Hello,

We sell kitchenware, and our customers keep asking for a rotating spice rack. Home cooks want eight spices within reach without hunting through a cupboard. We expect to sell 100,000 a year.

The rack has to turn inside a shelf space 220 mm wide and 180 mm high, and weigh no more than 500 g empty. Each jar should hold at least 70 ml, bear a filling of up to 80 g, and show what is left. The cook must be able to close a jar, sprinkle ground spice from it and pour 5 mm peppercorns, without a loose part to put down. Each setting should stay where it is put. Jars are refilled often and washed by hand, and everything that touches spice must be safe for food.

With all jars full, the rack should start to turn at no more than 0.05 N m and stay where it is left. A jar should come out with one hand after a lift of 15 mm at most. Spilt spice must be easy to wipe away.

People will carry the rack full, with one hand from above, so it must take an upward pull of 40 N there. It must survive a hand leaning on its edge between two jars with 50 N. It must also stay upright on a 10 degree slope with four full jars on the low side and the other places empty.

Our maker is an injection moulder with hand assembly. They have no unscrewing cores and no paint line. We would like the rack dark brown, apart from what must be seen through.

Kind regards

**Design reasoning**

**What the loads add up to**

Eight jars with 80 g each carry 640 g of spice. With a rack of 0.48 kg, the full weight is 11 N, so the 40 N pull is a jerk of more than three and a half times the weight. The two cases that shape the stand are the hand on the edge and four full jars on one side.

The mass limit settles the jars. A glass body with a 2.5 mm wall would be about 18 cm³, or 45 g. Eight make 360 g, and the stand alone comes near 250 g, so glass breaks the 500 g limit. Clear SAN does the job at about 13 g a body.

**Standing or hanging jars**

Jars could stand on a turning tray. With 49 mm jars the tray and its rail would be about 200 mm wide, which fits. But a rail kept within the 15 mm lift holds only the lowest part of a 100 mm jar, and the tray collects spilt spice around eight feet. I hang the jars by tapered caps in a disc instead. The soles then pass at least 13 mm above the floor of a plain, still base, which is open to a cloth once the jars are off.

The jars sit on a 72 mm radius. Their centres are 55.1 mm apart, so 49 mm bellies leave 6 mm between them, and the carousel is 193 mm wide. Disc, knob and cover bring the height to 161 mm.

Each seat is a cone that matches the cap, 13.5 degrees a side. Its mouth closes in by about 1.3 mm a side, 7 mm outside the jar's centre, and then flares open. Lifting the jar by 1.3 / tan 13.5° = 5.4 mm brings a narrow enough part of the cap level with the throat. Only weight holds the jar down. A latch would hold better, but it would need a second action from the one hand. Instead, a 2 mm rail on the base's edge rises 10 mm past the soles, because without it a foot could swing out freely when the rack is flicked.

**Turning easily without balls**

The carousel weighs about 10 N when full. On a plain ring under the jars, 56 mm out, friction of 0.25 would need 10 × 0.25 × 56 = 140 N mm, almost three times the limit. On a ring with a mean radius of 13.6 mm it needs 34 N mm, so I need no ball race. The same friction stops the rack and keeps it there.

So narrow a ring can't resist tilt, so a 24 mm spigot 30 mm tall on the base does that. An acetal bush turns on it with 0.15 mm a side. Its flange is the thrust washer. A steel washer, screwed to the spigot's tip, overlaps the bush's top by 1.4 mm a side and leaves 0.4 mm of end play.

The post above is closed at the top, so no driver could reach that screw through it. The bush is therefore its own piece: it is screwed down first, and the post snaps over it. Two barbs catch 0.6 mm in windows in the post. Their catches are square, because a sloped one could be cammed inward by a pull. Two keys in the post's bore find flared keyways in the bush, so the assembler need only start roughly in line.

**One screw for disc and knob**

The post ends in a shoulder and a hexagonal stud, 16 mm across flats, which keys both disc and knob. The knob's socket stays 0.8 mm clear of the stud's top, so one screw clamps the disc between knob and shoulder. A snap-on cover hides the screw, and a notch lets a blade lift it off.

The disc is a 2 mm shell, 170 mm across. The arms between the seats narrow to about 13 mm at the top, so sixteen ribs run from the hub to every seat and arm, and deepen to 17.5 mm at the hub.

The knob flares from 37.6 to 76 mm, so fingers can hook under it. It stays 12 mm clear of the caps, measured outward from the axis.

**A jar that can be moulded**

The jar is 45 mm wide inside with a 23 mm mouth, and no solid core leaves through that. I split it at the belly. The clear body narrows upward all the way, so its core leaves downward, and a cup of the same clear SAN closes the bottom. SAN welds well to itself by ultrasound, which gives a sealed joint without glue.

For the closure, a loose sprinkler insert would have to be put down to pour, and two flip flaps make the cook find the right one. I use a lid with one 10 mm window that turns over three fields: blank, seven 2 mm holes, and one 8 mm hole. Six sprung hooks bent 0.3 mm press it on the deck, at about 3 × 1300 × 0.46 × 0.3 / 8³ = 1 N each. A pawl clicks at each field. The lid pulls off for washing.

The collar below unscrews for refilling. Its thread is 0.65 mm deep, 5% of its radius. In polypropylene that strips off a plain core, provided the wall can swell, so a gutter leaves the threaded sleeve only 1.1 mm thick.

**Moulding**

All 38 mouldings are injection moulded from ten moulds, in coloured or clear resin, so nothing needs paint. Jar pieces run at 800,000 a year each.

- Base, disc and knob body, all ABS, and the SAN foot cup need no slides. They ask for draft, thin ribs and open undersides. The knob's cover pockets have 45 degree roofs so that they strip.
- The ABS post needs a long core and two slides for its windows. Its keys run the full bore so that the core draws.
- The acetal bush and the ABS cover each take two slides, for barbs and notch.
- The SAN body has a split neck.
- The PP collar has two slides for the hooks' groove. The PP lid has a two-stage core, which frees the tongues before they strip.

Bought parts are two 4.2 × 16 tapping screws, one M4 large washer and six self-adhesive rubber feet.

**Assembly**

Weld cups to bodies, snap lids on collars and screw the caps on. Stick the feet under the base, then fit bush, washer and screw. Push the post down until it snaps. Add disc and knob, drive the second screw and snap in the cover. Hang the jars and spin the rack to check that nothing rubs.

**Check against the brief**

- Space: met, 206 mm wide over the base and 161 mm high, against 220 and 180 mm.
- Mass: met by calculation, 0.48 kg. The base with its rail takes about 108 cm³ of ABS, or 114 g. The rest of the stand is 140 g and the eight jars are 228 g, which makes 482 g. With only 18 g to spare, the first rack must be weighed.
- Jar: volume met, 82 ml to the brim against 70. Filling met: 80 g puts about 1 N on some 70 mm² of thread or weld, under 0.02 MPa. The cup is clear like the body, because a brown one would hide the last 24 ml. On the rack, the rail still hides about the last 10 ml from an eye at its own height, until the jar is lifted. The buyer must say whether that will do; if not, the rail must be lower. SAN is more brittle than ABS, so the jar needs a drop test.
- Close, sprinkle, pour: to be tested. A 5 mm peppercorn passes the 8 mm hole, but several may bridge it until the jar is shaken. How well the lid holds fine powder and its settings also needs a trial. It isn't airtight.
- Food and washing: not shown yet. Food-contact grades of SAN and PP, colour included, must be named and checked for migration into oily spices. Lid and collar come apart.
- Turning: met by calculation, 0.034 N m. Friction is to be measured.
- Lift: met. The seat frees a jar in under 6 mm, and the rail, 10 mm past the soles, asks for just over 10 mm.
- Wiping: to be tested. Once the jars are off, a cloth reaches the base through the 66 mm between rail and disc, but the rail closes its edge, so spice can't be swept straight off.
- 40 N pull: met by calculation. The barbs bear 40 / (2 × 9.5 × 0.6) = 3.5 MPa, the washer's ledge 0.9 MPa, the knob's floor under the screw head 1.2 MPa, and the knob screw's full threads about 0.4 MPa in shear. The bush's top bends at 40 × 5.8 × 6 / (2π × 11.8 × 1.6²) = 7 MPa. ABS yields near 40 MPa, acetal near 60.
- 50 N hand: to be tested. I estimate 26 MPa and 1 mm of sag in the disc with the hand over the jar circle, and about 30 MPa in the base's ribs beside the hub. At the edge the moment on the base is 85 / 72 = 1.18 times as great. In the disc, whose hub ends 20 mm out, it is at least (85 − 20) / (72 − 20) = 1.25 times as great. That makes about 35 MPa in the base and at least 33 MPa in the disc, close to ABS's yield. Both pieces must be worked out for that position before the test. The base's floor can sink 1.2 mm before those ribs touch the shelf. Tipping is ruled out by calculation: the tipping line lies under the disc's edge, 170 / 2 = 85 mm out, so no hand on it can tip the rack. Six feet with soles of 4.2 mm radius sit (85 − 4.2) / cos 30° = 93.3 mm out for this. With 9.5 mm of base beyond their centres, it is 2 × 102.8 = 206 mm wide, which fits the shelf but brings the rack close to its mass limit. Feet only 67 mm out, under a smaller base 58 g lighter, would put the line at 62 mm. A hand over the jar circle would then rock an empty rack from about 26 N, and one 78 mm out, near the disc's edge, would rock a full one from 10.4 × 62 / (78 − 62) = 40 N.
- Slope: met. Four full jars put the weight 30 mm off the axis, and a centre about 60 mm up adds 11 mm on the slope. That makes 41 mm, against a tipping line through the feet at 85 mm.
- Moulder's limits and colour: met in the shapes. No thread needs an unscrewing core and nothing is painted. All mouldings but the clear jars are dark brown.
- Volume: open until cavities and assembly hours are worked out. Tooling isn't costed.

The weak spots come from open seats and a rail outside the feet, and aren't solved yet. At 100 rpm the outward pull on a jar is 0.8 of its weight, and a hard flick like that may throw a full one. A jar let go a few millimetres short of its seat can perch in the mouth. The rail lets a foot swing out by about 6 mm, which raises the cap at the throat by less than 3 mm of the 5.4 mm that free it. Full jars must still be flicked and let go short to show that none falls, and wiping tried with the rail. If one falls, the throat must close in further, up to 1.9 mm a side, which still frees a jar at 8 mm. Much closer, and the disc's lower edge would catch the lifted jar's body. A hand on the rail itself, 102 mm out, rocks an empty rack onto the base's lower edge from 4.7 × 85 / (102 − 85) = 23.5 N. Twelve feet on the same circle must replace the six: they put the line at 94.3 mm and raise this to 58 N.

**Open points**

These points hold up the release, and may still change the shapes.

- Whole rack: its weight and friction, the 50 N hand, jars flicked and let go short, and wiping.
- Jar: the drop test, and the trials of the lid with powder and peppercorns.
- Before the tests: the feet, the stresses at the edge, the food-contact grades and the buyer's answer on the rail.
- Volume: cavities and assembly hours.

design.py (build123d, millimetres) builds the pieces and their assembly, and ends with product, the parts list, where each made piece names the folder of its shop programs. Its other words: bodies: what moves as one, the first standing still; joins: how the copies of a body hold; joints: a tree, each at 0 in the pose drawn; stops: copies that meet at the end of a range; followers: pushed along until they touch; order: each copy with the way it comes from, and how far; show: about six seconds of the product at work; limbs: a latch, tab or flap that bends as part of its piece; carries: the load of its use; yearly: how many are made in a year; spec: the ratings, loads, sizes and flows of such a product.

FILE: design.py
"""Revolving spice rack: eight shaker jars hang by their caps in a disc that a knob turns."""
from math import cos, radians, sin, sqrt, tan

from build123d import *


WALL, RIB = 2, 1.2  # of the stand
DRAFT, INNER_FILLET = 1, 0.5
LEAN, POST_LEAN = tan(radians(0.6)), tan(radians(DRAFT))  # draft of bores and ribs, and of the post
PLAY = 0.15  # a side, between mouldings that turn
FIT = 0.25  # across, between mouldings that plug together
WELL_D, LID_WELL_D, WELL_H = 5, 3, 0.6  # a well takes the gate stub of the piece that lies against it

# Base
BASE_R, RIM_Z, RIM_FILLET = 102.8, 1.2, 2.7
RAIL_TOP = 30  # 10 past the jars' soles, so that a jar clears it within its lift
FOOT_D, FOOT_H, FOOT_AT, FEET = 10, 3, 93.3, 6  # the tipping line lies under the disc's edge
PLATE_Z = FOOT_H + WALL
CONE_R, HUB_R, HUB_Z, HUB_STEP = 82, 24, 11, 2.5  # the floor falls from the hub almost to the feet, which leaves room for ribs
THRUST_R, THRUST_Z = 14.5, 11.5  # the ring that the carousel turns on
SPIGOT_R, SPIGOT_H, BASE_RIBS = 12, 30, 12

# Tapping screws 4.2 x 16, their bosses, and an ISO 7093 M4 washer
SCREW_D, SCREW_L, SCREW_HEAD_D, SCREW_HEAD_H = 4.2, 16, 8, 3.5
PILOT_D, CLEAR_D, BOSS_D, BOSS_L = 3.4, 4.5, 8.6, SCREW_L + 2
WASHER_D, WASHER_BORE, WASHER_T = 12, 4.3, 1

# Bearing bush
BUSH_WALL, BUSH_HOLE, BUSH_RIBS, END_PLAY = 1.6, 9.2, 4, 0.4
PLUG_H, PLUG_SNAP_Z, FINGER_W, FINGER_SLIT = 14.5, 12, 11, 2
FINGER_BARB, FINGER_ARC, RIB_CRUSH = 0.6, 30, 0.03
KEYWAY_H, KEYWAY_FLARE = 3, 30  # the straight foot of each keyway in the plug, and the angle of the lead-in above it
BUSH_H = SPIGOT_H + 0.5 + BUSH_WALL
RETAINER_Z = THRUST_Z + BUSH_H + END_PLAY

# Post
POST_R, POST_Z, SHOULDER_Z = 20, THRUST_Z + BUSH_WALL, 109.5
POST_H, POST_BORE = SHOULDER_Z - POST_Z, POST_R - WALL
POST_TOP_R, POST_SNAP_R = POST_R - POST_H * POST_LEAN, POST_BORE - PLUG_SNAP_Z * POST_LEAN
LATCH_W, LATCH_H, LATCH_Z = 12, 4, PLUG_SNAP_Z - 0.4  # two windows take the bush's barbs; pressed in, these free the post
KEY_W, KEY_H, KEY_RIB = 6, 1.3, 1  # two keys in the bore line the windows up with the barbs; each is a pair of ribs, too wide for a finger's slit
STUD_AF, STUD_H, STUD_WALL, STUD_GAP = 16, 14, 1.6, 0.8  # the hexagon that keys disc and knob; the knob stays clear of its top, and so clamps the disc

# Carrier disc
JARS, PITCH_R = 8, 72
DISC_R, DISC_TOP, FLAT_R = 85, SHOULDER_Z + WALL, 24
SKIRT_Z, SKIRT_LEAN, EDGE_Z, EDGE_FILLET, SEAT_FILLET = 96.5, 1, 109.5, 6.5, 0.8
THROAT, THROAT_AT, MOUTH_FLARE = 1.3, 7, 8  # a seat closes in on its cap by 1.3 a side, then opens out
DISC_RIB, GUSSET_R, HUB_WALL, HUB_LOW = 1.4, 46, 1.8, 92  # the ribs deepen toward the hub
GATE_AT = 14  # of the disc and of the knob

# Knob
KNOB_R, KNOB_H, KNOB_RIM_R = 38, 35.5, 8
KNOB_FLARE = [(18.8, 0), (20, 10.5), (24, 20), (29.5, 26), (34.5, 29.5)]  # radius, height
COVER_H, COVER_EDGE, COVER_FILLET = 14, 3, 2.5
KNOB_BORE, COVER_WALL, COVER_LIP = 35.7, 1.7, 3.3
COVER_SNAP_Z, COVER_BARBS, COVER_BARB_ARC = 1.3, 4, 12
COVER_BARB, COVER_PRELOAD = 0.45, 0.1  # each barb stays pressed on the 45 degree roof of its pocket
PRY_W, PRY_H, PRY_DEPTH = 8, 1, 2  # a notch in the cover's edge, at the rear
SOCKET_H, SOCKET_ROOF = STUD_H - WALL + STUD_GAP, 3.5

# Jar; all that touches spice is of food-contact grade
JAR_Z, BELLY_R = 20, 24.5
CUP_R, CUP_H, CUP_FILLET = 20.5, 18.5, 1.5
CUP_WALL, SOLE_R, SOLE_RECESS = 1.3, 17, 0.6
CUP_TAPER = (BELLY_R - CUP_R) / CUP_H
BODY_H = 50
BODY_WALL = 1.4
SEAM_BORE, LIP_W, LIP_H, WELD_GAP = 22.3, 0.9, 1.5, 0.1  # the step joint: the melt fills the gap under its lip
DIRECTOR_W, DIRECTOR_H, FLASH_TRAP = 0.5, 0.45, 0.25  # the energy director, and a bevel that traps the flash
PEAR = [(BELLY_R, 0), (24, 8), (22, 17.5), (18.6, 27), (16.2, 37), (15.4, BODY_H)]  # radius, height
NECK_T, NECK_E, NECK_BORE, NECK_H = 27.4, 26.1, 23.4, 13.5  # the maker's own neck, matched to its collar
PITCH, THREAD_Z, THREAD_TURNS, CREST_W = 2.5, 8.5, 1.5, 0.5  # flanks of 45 degrees

# Cap: collar and lid make one cone
CAP_Z, CAP_R, CAP_TAPER = JAR_Z + CUP_H + BODY_H, 15.7, tan(radians(13.5))
COLLAR_H, RIM_H, DOME_H, LID_FILLET, SEAM = 14, 23.5, 7.7, 1, 0.3
LID_WALL, DECK_WALL, CAP_WALL = 1.8, 1.8, 1.1
COLLAR_BORE, COLLAR_E = NECK_T / 2 + 0.1, 26.3  # the thread is 5% of the radius deep, so that it strips off its core
SLEEVE_R, GUTTER_Z = 14.9, 5.5  # the gutter leaves the threaded sleeve thin, and free to swell
TOWER_R, TOWER_BORE, DECK_EDGE = 14.35, 12, 14  # the tower carries the deck
GUIDE_R, GUIDE_WALL, GUIDE_TOP, GUIDE_PLAY = 18.05, 0.85, 15.5, 0.1  # a lip behind the seam keeps the lid from cocking
GROOVE, RAMP_Z = 0.95, 18.2  # the groove round the tower, and the top of its 45 degree roof
HOOKS, HOOK_R, HOOK, PRELOAD = 6, 14.2, 0.7, 0.3  # that roof keeps the hooks bent, so that they draw the lid onto the deck
TONGUE_W, TONGUE_WALL = 5.5, 1  # of hooks and pawl
PAWL_R, CLICK, CLICK_W, CLICK_Z = SLEEVE_R + PLAY, 0.5, 0.6, 14.1  # the detent
WINDOW_D, WINDOW_AT, WINDOW_FILLET, WINDOW_DRAFT = 10, 7.5, 0.4, 5
POUR_D, SPRINKLE_D, SPRINKLE_R = 8, 2, 3.2
SETTINGS = 3  # the dial is shut at 0
SPRINKLE, POUR = 360 / SETTINGS, 2 * 360 / SETTINGS
WINDOW_ANGLES = [-66, -129, -123, -5, 90, 15, 10, -159]


def cap_r(z):
    """Radius of the cap's cone, z above its lower edge."""
    return CAP_R + z * CAP_TAPER


DOME_R = (cap_r(RIM_H) ** 2 + DOME_H**2) / (2 * DOME_H)
DECK_R = DOME_R - LID_WALL  # the lid lies on the deck


def on_dome(radius, r):
    """The point at r from the axis, on a sphere about the centre of the lid's dome."""
    return r, RIM_H + DOME_H - DOME_R + sqrt(radius**2 - r**2)


def corners(sketch, *points):
    return [sketch.vertices().sort_by_distance(point)[0] for point in points]


def turned(*points):
    """A solid of revolution about z, from the corners (r, z) of its section."""
    with BuildPart() as solid:
        with BuildSketch(Plane.XZ):
            Polygon(*points, align=None)
        revolve(axis=Axis.Z)
    return solid.part


def barb(bore, z, arc, depth, ramp):
    """A short snap barb, centred on +x, on a wall that plugs into the bore. From below: catch, crest, lead-in."""
    r, crest = bore - FIT / 2, bore + depth
    low, high = z - ramp * (crest - r), z + 0.6 + 2.4 * (crest - r)
    with BuildPart() as hook:
        with BuildSketch(Plane.XZ.rotated((0, 0, -arc / 2))):
            Polygon((r, low), (crest, z), (crest - 0.02, z + 0.6), (r, high), (r - 0.5, high), (r - 0.5, low), align=None)
        revolve(axis=Axis.Z, revolution_arc=arc)
    return hook.part


def thread(root, crest, z):
    """A right-hand ridge on a wall of radius root, which starts on +x at the height z."""
    sunk = root + (0.3 if root > crest else -0.3)  # its ends have no run-out
    half = CREST_W / 2 + abs(crest - sunk)
    with BuildPart() as ridge:
        with BuildLine() as path:
            Helix(PITCH, PITCH * THREAD_TURNS, root, center=(0, 0, z))
        with BuildSketch(Plane.XZ):
            Polygon((sunk, z - half), (crest + 0.01, z - CREST_W / 2), (crest, z + CREST_W / 2), (sunk, z + half), align=None)
        sweep(path=path.line, is_frenet=True)
    return ridge.part


def screw_boss(top):
    return turned((0, top), (BOSS_D / 2, top), (BOSS_D / 2 - BOSS_L * LEAN, top - BOSS_L), (0, top - BOSS_L))


def pilot_hole(top):
    r, depth = PILOT_D / 2, SCREW_L + 0.5
    return turned((0, top), (r + 0.4, top), (r, top - 0.6), (r - depth * LEAN, top - depth), (0, top - depth))


def hexagon(across_flats, z, height):
    with BuildPart() as prism:
        with BuildSketch(Plane.XY.offset(z)):
            RegularPolygon(across_flats / 2, 6, major_radius=False)
        extrude(amount=height, taper=DRAFT)
    return prism.part


def gate_wells(z, angle):
    """Six wells in the face at z: one for each way that the hexagon goes together."""
    with BuildPart() as wells:
        with PolarLocations(GATE_AT, 6, angle), Locations((0, 0, z)):
            Cylinder(WELL_D / 2, 2 * WELL_H)
    return wells.part


def rib(*points, root=RIB):
    """A radial rib along +x with the outline (r, z), thinner toward its lower edge."""
    top, bottom = max(z for _, z in points), min(z for _, z in points)
    edge = root / 2 - (top - bottom) * LEAN
    with BuildPart() as web:
        with BuildSketch(Plane.XZ):
            Polygon(*points, align=None)
        extrude(amount=root, both=True)
        with BuildSketch(Plane.YZ):
            Polygon((-edge, bottom), (edge, bottom), (root / 2, top), (-root / 2, top), align=None)
        extrude(amount=BASE_R, mode=Mode.INTERSECT)
    return web.part


def make_base():
    """A dished plate with a rail round the jars' soles, and the spigot that the carousel turns on."""
    tip_r, tip_z, rail_r = SPIGOT_R - SPIGOT_H * LEAN, THRUST_Z + SPIGOT_H, BASE_R - WALL
    spigot = [(0, tip_z), (tip_r, tip_z), (SPIGOT_R, THRUST_Z), (THRUST_R, THRUST_Z), (THRUST_R + 0.5, HUB_Z)]
    plate = [(HUB_R, HUB_Z), (HUB_R + HUB_STEP, HUB_Z - HUB_STEP), (CONE_R, PLATE_Z)]
    rail = [(rail_r, PLATE_Z), (rail_r + (RAIL_TOP - PLATE_Z) * LEAN, RAIL_TOP), (BASE_R - (RAIL_TOP - RIM_Z) * LEAN, RAIL_TOP), (BASE_R, RIM_Z)]
    skirt = [(rail_r, RIM_Z), (rail_r - 0.1, FOOT_H)]
    under = [(r - 0.8, z - WALL) for r, z in plate]
    hollow = [(SPIGOT_R, HUB_Z - WALL), (SPIGOT_R - 0.2, RIM_Z), (SPIGOT_R - WALL + 0.2, RIM_Z), (tip_r - WALL, tip_z - WALL), (0, tip_z - WALL)]
    web = rib((SPIGOT_R - 1, RIM_Z), (SPIGOT_R - 1, HUB_Z - 1), *[(r, z + 1) for r, z in under],
              (BASE_R - 1, PLATE_Z - 1), (BASE_R - 1, RIM_Z))
    with BuildPart() as base:
        with BuildSketch(Plane.XZ) as section:
            Polygon(*spigot, *plate, *rail, *skirt, *under[::-1], *hollow, align=None)
            fillet(corners(section, rail[0], *plate[:2]), RIM_FILLET)
            fillet(corners(section, *spigot[1:3], *rail[1:3], skirt[1], hollow[0], hollow[-2]), INNER_FILLET)
        revolve(axis=Axis.Z)
        with PolarLocations(0, BASE_RIBS, 180 / BASE_RIBS):
            add(web)
        add(screw_boss(RETAINER_Z))
        add(pilot_hole(RETAINER_Z), mode=Mode.SUBTRACT)
    return base.part


def keyways(inside):
    """Two slots through the bush's plug, on +x and -x, outside a radius. They flare upward, to lead the post's keys in."""
    foot = KEY_W / 2 + PLAY
    throat = foot + KEYWAY_H * POST_LEAN
    mouth = throat + (PLUG_H - KEYWAY_H) * tan(radians(KEYWAY_FLARE))
    side = [(foot, BUSH_WALL), (throat, BUSH_WALL + KEYWAY_H), (mouth, BUSH_WALL + PLUG_H)]
    with BuildPart() as slots:
        with BuildSketch(Plane.YZ):
            Polygon(*side, *[(-y, z) for y, z in side[::-1]], align=None)
        extrude(amount=POST_R, both=True)
        Cylinder(inside, 2 * BUSH_H, mode=Mode.SUBTRACT)
    return slots.part


def make_bearing_bush():
    """Its flange is the thrust washer, and its top lies under the retaining washer. Its ribs are tight in the post, and two fingers snap into the windows.
    Until the keys are in its keyways, the post stands on the rim of its plug, clear of the barbs."""
    bore, ceiling, plug_top = SPIGOT_R + PLAY, BUSH_H - BUSH_WALL, BUSH_WALL + PLUG_H
    top_bore, plug_r = bore - ceiling * LEAN, POST_BORE - FIT / 2
    plug_bore, rib_r = plug_r - BUSH_WALL, POST_BORE + RIB_CRUSH
    flange = [(bore + INNER_FILLET, 0), (POST_R, 0), (POST_R, BUSH_WALL), (plug_r, BUSH_WALL)]
    plug = [(plug_r - PLUG_H * POST_LEAN, plug_top), (plug_bore + 0.1, plug_top), (plug_bore - 0.1, BUSH_WALL)]
    sleeve = [(bore + BUSH_WALL, BUSH_WALL), (top_bore + BUSH_WALL, BUSH_H), (0, BUSH_H), (0, ceiling), (top_bore, ceiling), (bore, INNER_FILLET)]
    outline = [(bore + 0.5, BUSH_WALL), (rib_r, BUSH_WALL), (rib_r - (ceiling - BUSH_WALL) * POST_LEAN, ceiling), (bore + 0.5, ceiling)]
    web = Rot(180, 0, 0) * rib(*[(r, -z) for r, z in outline], root=BUSH_WALL)
    hook = barb(POST_SNAP_R, BUSH_WALL + PLUG_SNAP_Z, FINGER_ARC, FINGER_BARB, ramp=0)  # a square catch, so that a pull on the knob can't cam it out
    with BuildPart() as bush:
        with BuildSketch(Plane.XZ) as section:
            Polygon(*flange, *plug, *sleeve, align=None)
            fillet(corners(section, plug[-1], *sleeve[:2], sleeve[-2]), INNER_FILLET)
        revolve(axis=Axis.Z)
        add(keyways(plug_bore - 2 * INNER_FILLET), mode=Mode.SUBTRACT)
        with PolarLocations(0, BUSH_RIBS, 180 / BUSH_RIBS):
            add(web)
        with PolarLocations(0, 2, 90):
            add(hook)
        with BuildSketch(Plane.XY.offset(BUSH_WALL + INNER_FILLET)):
            with GridLocations(FINGER_W + FINGER_SLIT, 2 * plug_bore, 2, 2):
                Rectangle(FINGER_SLIT, 3 * FINGER_SLIT)
        extrude(amount=PLUG_H, taper=-DRAFT, mode=Mode.SUBTRACT)
        Hole(BUSH_HOLE / 2)
    return bush.part


def make_post():
    """A tube with two latch windows in its foot, two keys along its bore, and a hollow stud on its shoulder."""
    ceiling, crest = POST_H - WALL, POST_BORE - KEY_H
    outside = [(POST_R, 0), (POST_TOP_R, POST_H), (0, POST_H)]
    inside = [(POST_BORE, 0), (POST_TOP_R - WALL, ceiling), (0, ceiling)]
    web = rib((crest, 0), *inside[:2], (crest - ceiling * LEAN, ceiling), root=KEY_RIB + 2 * ceiling * LEAN)
    with BuildPart() as post:
        with BuildSketch(Plane.XZ) as section:
            Polygon(*outside, *inside[::-1], align=None)
            fillet(corners(section, outside[1], inside[-2]), INNER_FILLET)
        revolve(axis=Axis.Z)
        with PolarLocations(0, 2), GridLocations(0, KEY_W - KEY_RIB, 1, 2):
            add(web)
        add(hexagon(STUD_AF, POST_H, STUD_H))
        add(hexagon(STUD_AF - 2 * STUD_WALL, ceiling, STUD_H), mode=Mode.SUBTRACT)
        add(screw_boss(POST_H + STUD_H))
        add(pilot_hole(POST_H + STUD_H), mode=Mode.SUBTRACT)
        with BuildSketch(Plane.XZ):
            with Locations((0, LATCH_Z)):
                Rectangle(LATCH_W, LATCH_H, align=(Align.CENTER, Align.MIN))
        extrude(amount=POST_R, both=True, mode=Mode.SUBTRACT)
    return post.part


def seat(grow):
    """The cone of a cap, with a mouth toward +x that a jar passes only when it is lifted."""
    reach, flare = DISC_R - PITCH_R + WALL, tan(radians(MOUTH_FLARE))
    ends = [(cap_r(z) + grow, CAP_Z + z) for z in (0, RIM_H)]
    with BuildPart() as pocket:
        for r, z in ends:
            near, far = r - THROAT - THROAT_AT * flare, r - THROAT + (reach - THROAT_AT) * flare
            with BuildSketch(Plane.XY.offset(z)):
                Polygon((0, -near), (reach, -far), (reach, far), (0, near), align=None)
        loft()
        add(turned((0, CAP_Z), *ends, (0, CAP_Z + RIM_H)))
    return pocket.part


def disc_form(inset):
    """The crowned disc as a solid, with its seats; with an inset, the room under it."""
    crown, edge = (FLAT_R, DISC_TOP - inset), (DISC_R - SKIRT_LEAN - inset, EDGE_Z - inset)
    pocket = seat(inset)
    with BuildPart() as form:
        with BuildSketch(Plane.XZ) as section:
            with BuildLine():
                Polyline(edge, (DISC_R - inset, SKIRT_Z), (0, SKIRT_Z), (0, DISC_TOP - inset), crown)
                TangentArc(crown, edge, tangent=(1, 0))
            make_face()
            fillet(corners(section, edge), EDGE_FILLET - inset)
        revolve(axis=Axis.Z)
        with PolarLocations(PITCH_R, JARS, 180 / JARS):
            add(pocket, mode=Mode.SUBTRACT)
        if not inset:
            fillet([edge for edge in form.edges(Select.NEW) if edge.center().Z > SKIRT_Z + 1], SEAT_FILLET)
    return form.part


def make_carrier_disc():
    """A shell with eight seats. Under it, ribs run from a hub on the post to each seat and into each arm."""
    bore = POST_TOP_R + FIT / 2
    mouth = bore + (SHOULDER_Z - HUB_LOW) * POST_LEAN
    gussets = turned((0, SKIRT_Z), (GUSSET_R, SKIRT_Z), (bore + HUB_WALL, HUB_LOW), (0, HUB_LOW))
    web = rib((bore + 1, SHOULDER_Z), (DISC_R, SHOULDER_Z), (DISC_R, HUB_LOW), (bore + 1, HUB_LOW), root=DISC_RIB)
    with BuildPart() as room:
        add([disc_form(WALL), gussets])
        add(turned((bore, SHOULDER_Z), (bore + HUB_WALL, SHOULDER_Z), (bore + HUB_WALL - 0.2, HUB_LOW), (mouth, HUB_LOW)), mode=Mode.SUBTRACT)
        with PolarLocations(0, 2 * JARS):
            add(web, mode=Mode.SUBTRACT)
    with BuildPart() as disc:
        add([disc_form(0), gussets])
        add(room.part, mode=Mode.SUBTRACT)
        add(hexagon(STUD_AF + FIT, SHOULDER_Z, STUD_H), mode=Mode.SUBTRACT)
        add(gate_wells(DISC_TOP, 0), mode=Mode.SUBTRACT)
    return disc.part


def make_knob_body():
    """A hollow trumpet. Pockets in its rim hold and drive the cover; a socket in its floor takes the stud."""
    bore = [(KNOB_BORE, KNOB_H), (KNOB_BORE - 0.05, KNOB_H - COVER_LIP - FIT)]
    pocket = Pos(0, 0, KNOB_H) * Rot(180, 0, 0) * barb(KNOB_BORE, COVER_SNAP_Z + COVER_PRELOAD + 0.1, COVER_BARB_ARC + 0.4, COVER_BARB + 0.1, ramp=1)
    with BuildPart() as knob:
        with BuildSketch(Plane.XZ):
            with BuildLine():
                flare = Spline(*KNOB_FLARE, tangents=[(0.04, 1), (1, 0.6)])
                inside = [flare @ t + (flare % t).rotate(Axis.Z, 90) * WALL for t in (0.06, 0.3, 0.55, 0.8, 1)]
                RadiusArc(flare @ 1, (KNOB_R, KNOB_H), -KNOB_RIM_R)
                Polyline((KNOB_R, KNOB_H), *bore, inside[-1])
                Spline(*inside)
                Polyline(inside[0], (inside[0].X - 0.4, WALL), (0, WALL), (0, 0), flare @ 0)
            make_face()
        revolve(axis=Axis.Z)
        with PolarLocations(0, COVER_BARBS):
            add(pocket, mode=Mode.SUBTRACT)
        add(hexagon(STUD_AF + 2 * WALL, WALL, SOCKET_H + SOCKET_ROOF - WALL))
        add(hexagon(STUD_AF + FIT, 0, SOCKET_H), mode=Mode.SUBTRACT)
        add(gate_wells(0, 30), mode=Mode.SUBTRACT)
        Hole(CLEAR_D / 2)
    return knob.part

def make_knob_cover():
    """A dome that hides the screw; barbs on its lip snap into the knob, and a blade in the notch lifts it off."""
    lip_r, edge = KNOB_BORE - FIT / 2, (KNOB_R - 0.3, COVER_EDGE)
    lip = [(lip_r, 0), (lip_r, 0.3 - COVER_LIP), (lip_r - 0.3, -COVER_LIP), (lip_r - 1.2, -COVER_LIP), (lip_r - 1.3, COVER_EDGE)]
    hook = Rot(180, 0, 0) * barb(KNOB_BORE, COVER_SNAP_Z, COVER_BARB_ARC, COVER_BARB, ramp=1)
    with BuildPart() as cover:
        with BuildSketch(Plane.XZ) as section:
            with BuildLine():
                outer = TangentArc((0, COVER_H), edge, tangent=(1, 0))
                Polyline(edge, (KNOB_R - 0.2, 0), *lip)
                inner = TangentArc((0, COVER_H - COVER_WALL), lip[-1], tangent=(1, 0))
                Line(outer @ 0, inner @ 0)
            make_face()
            fillet(corners(section, edge), COVER_FILLET)
            fillet(corners(section, lip[-1]), WALL)
        revolve(axis=Axis.Z)
        with PolarLocations(0, COVER_BARBS):
            add(hook)
        with Locations((0, KNOB_R, 0)):
            Box(PRY_W, 2 * PRY_DEPTH, PRY_H, align=(Align.CENTER, Align.CENTER, Align.MIN), mode=Mode.SUBTRACT)
    return cover.part


def make_foot_cup():
    """The floor of the jar, with a step in its rim for the weld. It stands on a ring, with the gate pip in the recess."""
    ledge, step_r = CUP_H - LIP_H - WELD_GAP, SEAM_BORE + LIP_W + 0.1
    pip = [(0, 0.1), (1, 0.1), (1.5, SOLE_RECESS)]
    sole = [(SOLE_R - 1, SOLE_RECESS), (SOLE_R, 0), (CUP_R, 0)]
    rim = [(BELLY_R, CUP_H), (step_r + 0.05, CUP_H), (step_r, ledge), (SEAM_BORE, ledge), (CUP_R - CUP_WALL + (ledge - 3) * CUP_TAPER, ledge - 3)]
    floor = [(0, SOLE_RECESS + CUP_WALL), *[(r, z + CUP_WALL) for r, z in sole[:2]], (CUP_R - CUP_WALL * (1 - CUP_TAPER), CUP_WALL)]
    with BuildPart() as cup:
        with BuildSketch(Plane.XZ) as section:
            Polygon(*pip, *sole, *rim, *floor[::-1], align=None)
            fillet(corners(section, sole[-1]), CUP_FILLET)
            fillet(corners(section, floor[-1]), CUP_FILLET / 2)
        revolve(axis=Axis.Z)
    return cup.part

def make_jar_body():
    """A clear pear, open below. The ridge on its lip melts into the foot cup's step in an ultrasonic welder, until the shoulder lands."""
    lip_r, top, bore, ridge_r = SEAM_BORE + LIP_W, BODY_H + NECK_H, NECK_BORE / 2, SEAM_BORE + LIP_W / 2
    inside = [(SEAM_BORE, -LIP_H), (SEAM_BORE - 0.4, 9), *[(r - BODY_WALL, z) for r, z in PEAR[2:5]], (PEAR[-1][0] - BODY_WALL + 0.1, BODY_H - 2)]
    neck = [(NECK_E / 2, BODY_H), (NECK_E / 2, top), (bore - NECK_H * LEAN, top), (bore, BODY_H - 1)]
    lip = [(ridge_r - DIRECTOR_W / 2, -LIP_H), (ridge_r, -LIP_H - DIRECTOR_H), (ridge_r + DIRECTOR_W / 2, -LIP_H), (lip_r, FLASH_TRAP - LIP_H), (lip_r, 0)]
    with BuildPart() as body:
        with BuildSketch(Plane.XZ) as section:
            with BuildLine():
                Spline(*PEAR, tangents=[(-0.02, 1), (-0.02, 1)])
                Polyline(PEAR[-1], *neck, inside[-1])
                Spline(*inside, tangents=[(-0.03, 1), (-0.03, 1)])
                Polyline(inside[0], *lip, PEAR[0])
            make_face()
            fillet(corners(section, neck[0], neck[-1], inside[-1]), INNER_FILLET)
        revolve(axis=Axis.Z)
        add(thread(NECK_E / 2, NECK_T / 2, BODY_H + THREAD_Z))
    return body.part


def click(gap):
    """Section of the detent's nose, on -x, with flanks of 45 degrees; with a gap, of its notch."""
    tip, half = SLEEVE_R - CLICK - gap, CLICK_W / 2 + gap
    return [(-tip, half), (-tip - 1, half + 1), (-tip - 1, -half - 1), (-tip, -half)]


def make_cap_collar():
    """Screws on until a cone centres it on the neck's rim, and its shoulder seals there. Its deck is blank on +x."""
    guide_bore = GUIDE_R - GUIDE_WALL
    deck, ceiling = on_dome(DECK_R, DECK_EDGE), on_dome(DECK_R - DECK_WALL, TOWER_BORE - 0.15)
    socket = [ceiling, (TOWER_BORE, NECK_H), (NECK_E / 2, NECK_H), (COLLAR_BORE, NECK_H - 0.5), (COLLAR_BORE + NECK_H * LEAN, SEAM)]
    cone = [(cap_r(SEAM), SEAM), (cap_r(COLLAR_H), COLLAR_H), (GUIDE_R, COLLAR_H), (GUIDE_R, GUIDE_TOP), (guide_bore, GUIDE_TOP)]
    gutter = [(guide_bore - 0.1, COLLAR_H - 3.5), (cap_r(GUTTER_Z) - CAP_WALL, GUTTER_Z), (SLEEVE_R + 0.1, GUTTER_Z), (SLEEVE_R, GUIDE_TOP)]
    groove = [(TOWER_R - GROOVE, GUIDE_TOP), (TOWER_R - GROOVE, RAMP_Z - GROOVE), (TOWER_R, RAMP_Z)]
    with BuildPart() as collar:
        with BuildSketch(Plane.XZ) as section:
            with BuildLine():
                Polyline(*socket, *cone, *gutter, *groove, deck)
                outer = TangentArc(on_dome(DECK_R, 0), deck, tangent=(1, 0))
                inner = TangentArc(on_dome(DECK_R - DECK_WALL, 0), ceiling, tangent=(1, 0))
                Line(outer @ 0, inner @ 0)
            make_face()
            fillet(corners(section, ceiling, *gutter[1:3]), INNER_FILLET)
        revolve(axis=Axis.Z)
        add(thread(COLLAR_BORE, COLLAR_E / 2, THREAD_Z - CREST_W - (NECK_T - COLLAR_E) / 2))  # bears under the neck's thread
        with BuildSketch(Plane.XY.offset(RIM_H)):
            with PolarLocations(WINDOW_AT, 1, SPRINKLE):
                Circle(SPRINKLE_D / 2)
                with PolarLocations(SPRINKLE_R, 6, 30):
                    Circle(SPRINKLE_D / 2)
            with PolarLocations(WINDOW_AT, 1, POUR):
                Circle(POUR_D / 2)
        extrude(amount=DOME_H, mode=Mode.SUBTRACT)
        with BuildSketch(Plane.XY.offset(CLICK_Z - 0.2)):  # a notch for each setting
            with PolarLocations(0, SETTINGS):
                Polygon(*click(0.05), align=None)
        extrude(amount=GUIDE_TOP - CLICK_Z + 0.2, mode=Mode.SUBTRACT)
    return collar.part


def tongue(r, end, *hook):
    """A leaf spring on +x that hangs from the lid's dome down to the height end; hook: the corners on its inner face, from above."""
    root = [on_dome(DECK_R + 0.5, r + TONGUE_WALL + 0.12), on_dome(DECK_R + 0.5, r - 0.1)]
    with BuildPart() as leaf:
        add(turned(*hook, (r, end), (r + TONGUE_WALL, end), *root))
        with BuildSketch(Plane.YZ):
            with Locations((0, end)):
                Trapezoid(TONGUE_W, RIM_H, 90 + 2 * DRAFT, align=(Align.CENTER, Align.MIN))
        extrude(amount=BELLY_R, mode=Mode.INTERSECT)
    return leaf.part


def make_dial_lid():
    """A dome with a window. Its hooks press it on the deck, and let go to a firm pull, for washing."""
    skirt_z, bore, catch_z = COLLAR_H + SEAM, GUIDE_R + GUIDE_PLAY, RAMP_Z + HOOK_R - TOWER_R + PRELOAD
    rim, root = (cap_r(RIM_H) - 0.1, RIM_H), on_dome(DECK_R, bore - 0.1)  # clear of the seat, so that the jar hangs by its collar
    hook = tongue(HOOK_R, GUIDE_TOP + 0.4, (HOOK_R, catch_z), (HOOK_R - HOOK, catch_z - HOOK), (HOOK_R - HOOK + 0.02, catch_z - HOOK - 0.4))
    with BuildPart() as nose:
        with BuildSketch(Plane.XY.offset(CLICK_Z)):
            Polygon(*click(0), align=None)
        extrude(amount=2.2)
        add(turned((PAWL_R, CLICK_Z), (PAWL_R + 1, CLICK_Z), (PAWL_R + 1, GUIDE_TOP + 0.7), (PAWL_R, GUIDE_TOP + 0.7),
                   (SLEEVE_R - CLICK, GUIDE_TOP), (SLEEVE_R - CLICK, CLICK_Z + 0.7)), mode=Mode.INTERSECT)  # a ramp on and a ramp off
    with BuildPart() as lid:
        with BuildSketch(Plane.XZ) as section:
            with BuildLine():
                outer = TangentArc(on_dome(DOME_R, 0), rim, tangent=(1, 0))
                Polyline(rim, (cap_r(skirt_z) - 0.1, skirt_z), (bore, skirt_z), root)
                inner = TangentArc(on_dome(DECK_R, 0), root, tangent=(1, 0))
                Line(outer @ 0, inner @ 0)
            make_face()
            fillet(corners(section, rim), LID_FILLET)
            fillet(corners(section, root), INNER_FILLET)
        revolve(axis=Axis.Z)
        with BuildSketch(Plane.XY.offset(on_dome(DECK_R, WINDOW_AT + WINDOW_D / 2)[1] - 0.5)):
            with Locations((WINDOW_AT, 0)):
                Circle(WINDOW_D / 2)
        extrude(amount=DOME_H, taper=-WINDOW_DRAFT, mode=Mode.SUBTRACT)
        fillet(lid.edges(Select.NEW).group_by(Axis.Z)[-1], WINDOW_FILLET)
        with Locations((0, 0, on_dome(DECK_R, 0)[1])):
            Cylinder(LID_WELL_D / 2, 2 * WELL_H, mode=Mode.SUBTRACT)
        with PolarLocations(0, HOOKS, 180 / HOOKS):
            add(hook)
        add(tongue(PAWL_R, CLICK_Z), rotation=(0, 0, 180))
        add(nose.part)
    return lid.part


def make_screw():
    r, head = SCREW_D / 2, SCREW_HEAD_D / 2  # the head's cross recess is left out
    return turned((0, -SCREW_L), (0.4, -SCREW_L), (r, 3.4 - SCREW_L), (r, 0), (head, 0), (head, 2), (2.6, SCREW_HEAD_H), (0, SCREW_HEAD_H))


def make_washer():
    return turned((WASHER_BORE / 2, 0), (WASHER_D / 2, 0), (WASHER_D / 2, WASHER_T), (WASHER_BORE / 2, WASHER_T))


def make_foot():
    return turned((0, 0), (FOOT_D / 2, 0), (FOOT_D / 2 - 0.8, -FOOT_H), (0, -FOOT_H))


OUTWARD = [Vector(0, -1, 0).rotate(Axis.Z, 360 * k / JARS) for k in range(JARS)]


def hung(piece, z):
    return [Location(out * PITCH_R + (0, 0, z), (0, 0, angle)) * piece for out, angle in zip(OUTWARD, WINDOW_ANGLES)]


if __name__ == "__main__":
    screw, foot, keyed = make_screw(), make_foot(), (0, 0, 180 / JARS)
    assembly = Compound(children=[
        Location() * make_base(),  # Base-1
        *[Pos(0, 0, FOOT_H) * place * foot for place in PolarLocations(FOOT_AT, FEET)],  # Foot
        Location((0, 0, THRUST_Z), keyed) * make_bearing_bush(),  # Bearing bush-1
        Location((0, 0, RETAINER_Z)) * make_washer(),  # Washer-1
        Location((0, 0, RETAINER_Z + WASHER_T)) * screw,  # Screw-1
        Location((0, 0, POST_Z), keyed) * make_post(),  # Post-1
        Location((0, 0, 0), keyed) * make_carrier_disc(),  # Carrier disc-1
        Location((0, 0, DISC_TOP), keyed) * make_knob_body(),  # Knob body-1
        Location((0, 0, DISC_TOP + SOCKET_H + SOCKET_ROOF)) * screw,  # Screw-2
        Location((0, 0, DISC_TOP + KNOB_H), keyed) * make_knob_cover(),  # Knob cover-1
        *hung(make_foot_cup(), JAR_Z),  # Foot cup
        *hung(make_jar_body(), JAR_Z + CUP_H),  # Jar body
        *hung(make_cap_collar(), CAP_Z),  # Cap collar
        *hung(make_dial_lid(), CAP_Z),  # Dial lid
    ])

BROWN, UP, DOWN = "#43282a plastic", [0, 0, 1], [0, 0, -1]
LIFT = 12  # a hand lifts a jar, then draws it out sideways
TAKE, TAKE_SLANT = 70, radians(33)
PAWL_TOP = on_dome(DECK_R, PAWL_R + TONGUE_WALL)[1]
FRONT_CAP = OUTWARD[0] * PITCH_R + (0, 0, CAP_Z)
POUR_MOUTH = Vector(WINDOW_AT, 0, on_dome(DOME_R - 1, WINDOW_AT)[1]).rotate(Axis.Z, WINDOW_ANGLES[0] + POUR)
FEET_COPIES = [f"Foot-{n}" for n in range(1, FEET + 1)]
bodies = {"base": ["Base-1"], "carousel": ["Bearing bush-1", "Post-1", "Carrier disc-1", "Knob body-1", "Screw-2", "Knob cover-1"]}
joints = [{"name": "spin", "type": "hinge", "on": "base", "moves": "carousel", "at": [0, 0, THRUST_Z], "axis": UP}]
joins = [["Post-1", "Bearing bush-1", "snap"], ["Knob cover-1", "Knob body-1", "snap"]]
joins += [[pad, "Base-1", "glue"] for pad in FEET_COPIES]  # self-adhesive
stops, limbs, followers, jar_steps = [], [], [], []
for n, (out, angle) in enumerate(zip(OUTWARD, WINDOW_ANGLES), 1):
    cup, body, collar, lid = f"Foot cup-{n}", f"Jar body-{n}", f"Cap collar-{n}", f"Dial lid-{n}"
    at = out * PITCH_R + (0, 0, CAP_Z)
    bodies |= {f"cap {n}": [collar], f"jar {n}": [body, cup], f"lid {n}": [lid]}
    joins += [[cup, body, "weld"], [lid, collar, "snap"]]  # the lid stays free to turn; the weld is ultrasonic, and its ridge is drawn before it melts
    joints += [
        {"name": f"take {n}", "type": "slide", "on": "carousel", "moves": f"cap {n}", "at": at,
         "axis": out * sin(TAKE_SLANT) + (0, 0, cos(TAKE_SLANT)), "range": [0, TAKE], "loose": True, "holds_by": "hand"},
        {"name": f"refill {n}", "type": "screw", "on": f"cap {n}", "moves": f"jar {n}", "at": at, "axis": DOWN,
         "pitch": PITCH, "range": [0, 720], "comes_out": True},  # in use it is the cap that turns, off the rack
        {"name": f"dial {n}", "type": "hinge", "on": f"cap {n}", "moves": f"lid {n}", "at": at, "axis": UP, "holds_by": [lid, collar]},  # the detent
    ]
    stops.append({"joint": f"refill {n}", "at": 0, "between": [body, collar]})
    limbs.append({"name": f"click {n}", "of": lid, "range": [0, 3.5],  # the pawl; the hooks keep their bend as the lid turns
                  "box": [[-PAWL_R - TONGUE_WALL - 0.3, -TONGUE_W / 2 - 0.6, CLICK_Z - 0.2], [1 - SLEEVE_R, TONGUE_W / 2 + 0.6, PAWL_TOP - 0.4]],
                  "at": at + Vector(-PAWL_R - TONGUE_WALL / 2, 0, PAWL_TOP).rotate(Axis.Z, angle), "axis": Vector(0, 1, 0).rotate(Axis.Z, angle)})
    followers.append({"joint": f"click {n}", "between": [f"click {n}", collar], "toward": -1})
    jar_steps += [
        {"group": f"cap {n}", "steps": [{"put": [collar]}, {"put": [lid], "from": UP, "travel": 20}]},
        {"group": f"jar {n}", "steps": [{"put": [cup]}, {"put": [body], "from": UP, "travel": 10},
                                        {"put": [f"@cap {n}"], "from": UP, "travel": 15, "lead": PITCH, "at": at}]},
        {"put": [f"@jar {n}"], "path": [[0, 0, LIFT], out * 50]},
    ]

product = {
    "name": "Revolving spice rack with eight jars",
    "yearly": 100000,
    "pieces": {
        "Base": {"folder": "base", "material": "ABS", "finish": BROWN},
        "Bearing bush": {"folder": "bearing_bush", "material": "acetal (POM)", "finish": BROWN},
        "Post": {"folder": "post", "material": "ABS", "finish": BROWN},
        "Carrier disc": {"folder": "carrier_disc", "material": "ABS", "finish": BROWN},
        "Knob body": {"folder": "knob_body", "material": "ABS", "finish": BROWN},
        "Knob cover": {"folder": "knob_cover", "material": "ABS", "finish": BROWN},
        "Foot cup": {"folder": "foot_cup", "material": "SAN", "finish": "clear"},
        "Jar body": {"folder": "jar_body", "material": "SAN", "finish": "clear"},
        "Cap collar": {"folder": "cap_collar", "material": "PP", "finish": BROWN},
        "Dial lid": {"folder": "dial_lid", "material": "PP", "finish": BROWN},
        "Screw": {"bought": "TAPPING 4.2x16", "finish": "stainless steel"},
        "Washer": {"bought": "ISO 7093 large washer M4, 4.3 x 12 x 1", "material": "stainless steel 304", "finish": "stainless steel"},
        "Foot": {"bought": "FOOT 10x3"},
    },
    "bodies": bodies,
    "joins": joins,
    "joints": joints,
    "stops": stops,
    "limbs": limbs,
    "followers": followers,
    "order": [
        {"put": ["Base-1"]},
        {"put": FEET_COPIES, "from": DOWN, "travel": 10},
        {"put": ["Bearing bush-1"], "from": UP, "travel": 40},
        {"put": ["Washer-1"], "from": UP, "travel": 10},
        {"put": ["Screw-1"], "from": UP, "travel": 20},
        {"put": ["Post-1"], "from": UP, "travel": 45},
        {"put": ["Carrier disc-1"], "from": UP, "travel": 35},
        {"put": ["Knob body-1"], "from": UP, "travel": 20},
        {"put": ["Screw-2"], "from": UP, "travel": 45},
        {"put": ["Knob cover-1"], "from": UP, "travel": 10},
        *jar_steps,
    ],
    "show": [
        {"move": {"spin": 360}, "seconds": 2.5},
        {"move": {"take 1": TAKE}, "seconds": 1},
        {"move": {"dial 1": SPRINKLE}, "seconds": 0.6},
        {"move": {"dial 1": POUR}, "seconds": 0.6},
        {"move": {"dial 1": 360}, "seconds": 0.5},
        {"move": {"take 1": 0}, "seconds": 1},
    ],
    "carries": [{"on": [f"Foot cup-{n}"], "newtons": 0.8} for n in range(1, JARS + 1)],  # 80 g of spice in each jar
    "spec": {
        "size": [206, 206, 161], "grams": 482,
        "loads": [{"on": "Knob body-1", "newtons": 40, "way": UP},
                  {"on": "Carrier disc-1", "newtons": 50, "way": DOWN, "at": Vector(0, -PITCH_R, EDGE_Z).rotate(Axis.Z, 180 / JARS)}],  # a hand on its edge
        "flows": [{"of": "spice", "bar": 0, "in": FRONT_CAP, "out": FRONT_CAP + POUR_MOUTH, "open": {"dial 1": POUR}, "shut": {"dial 1": 0}, "bore": 7}],
    },
}
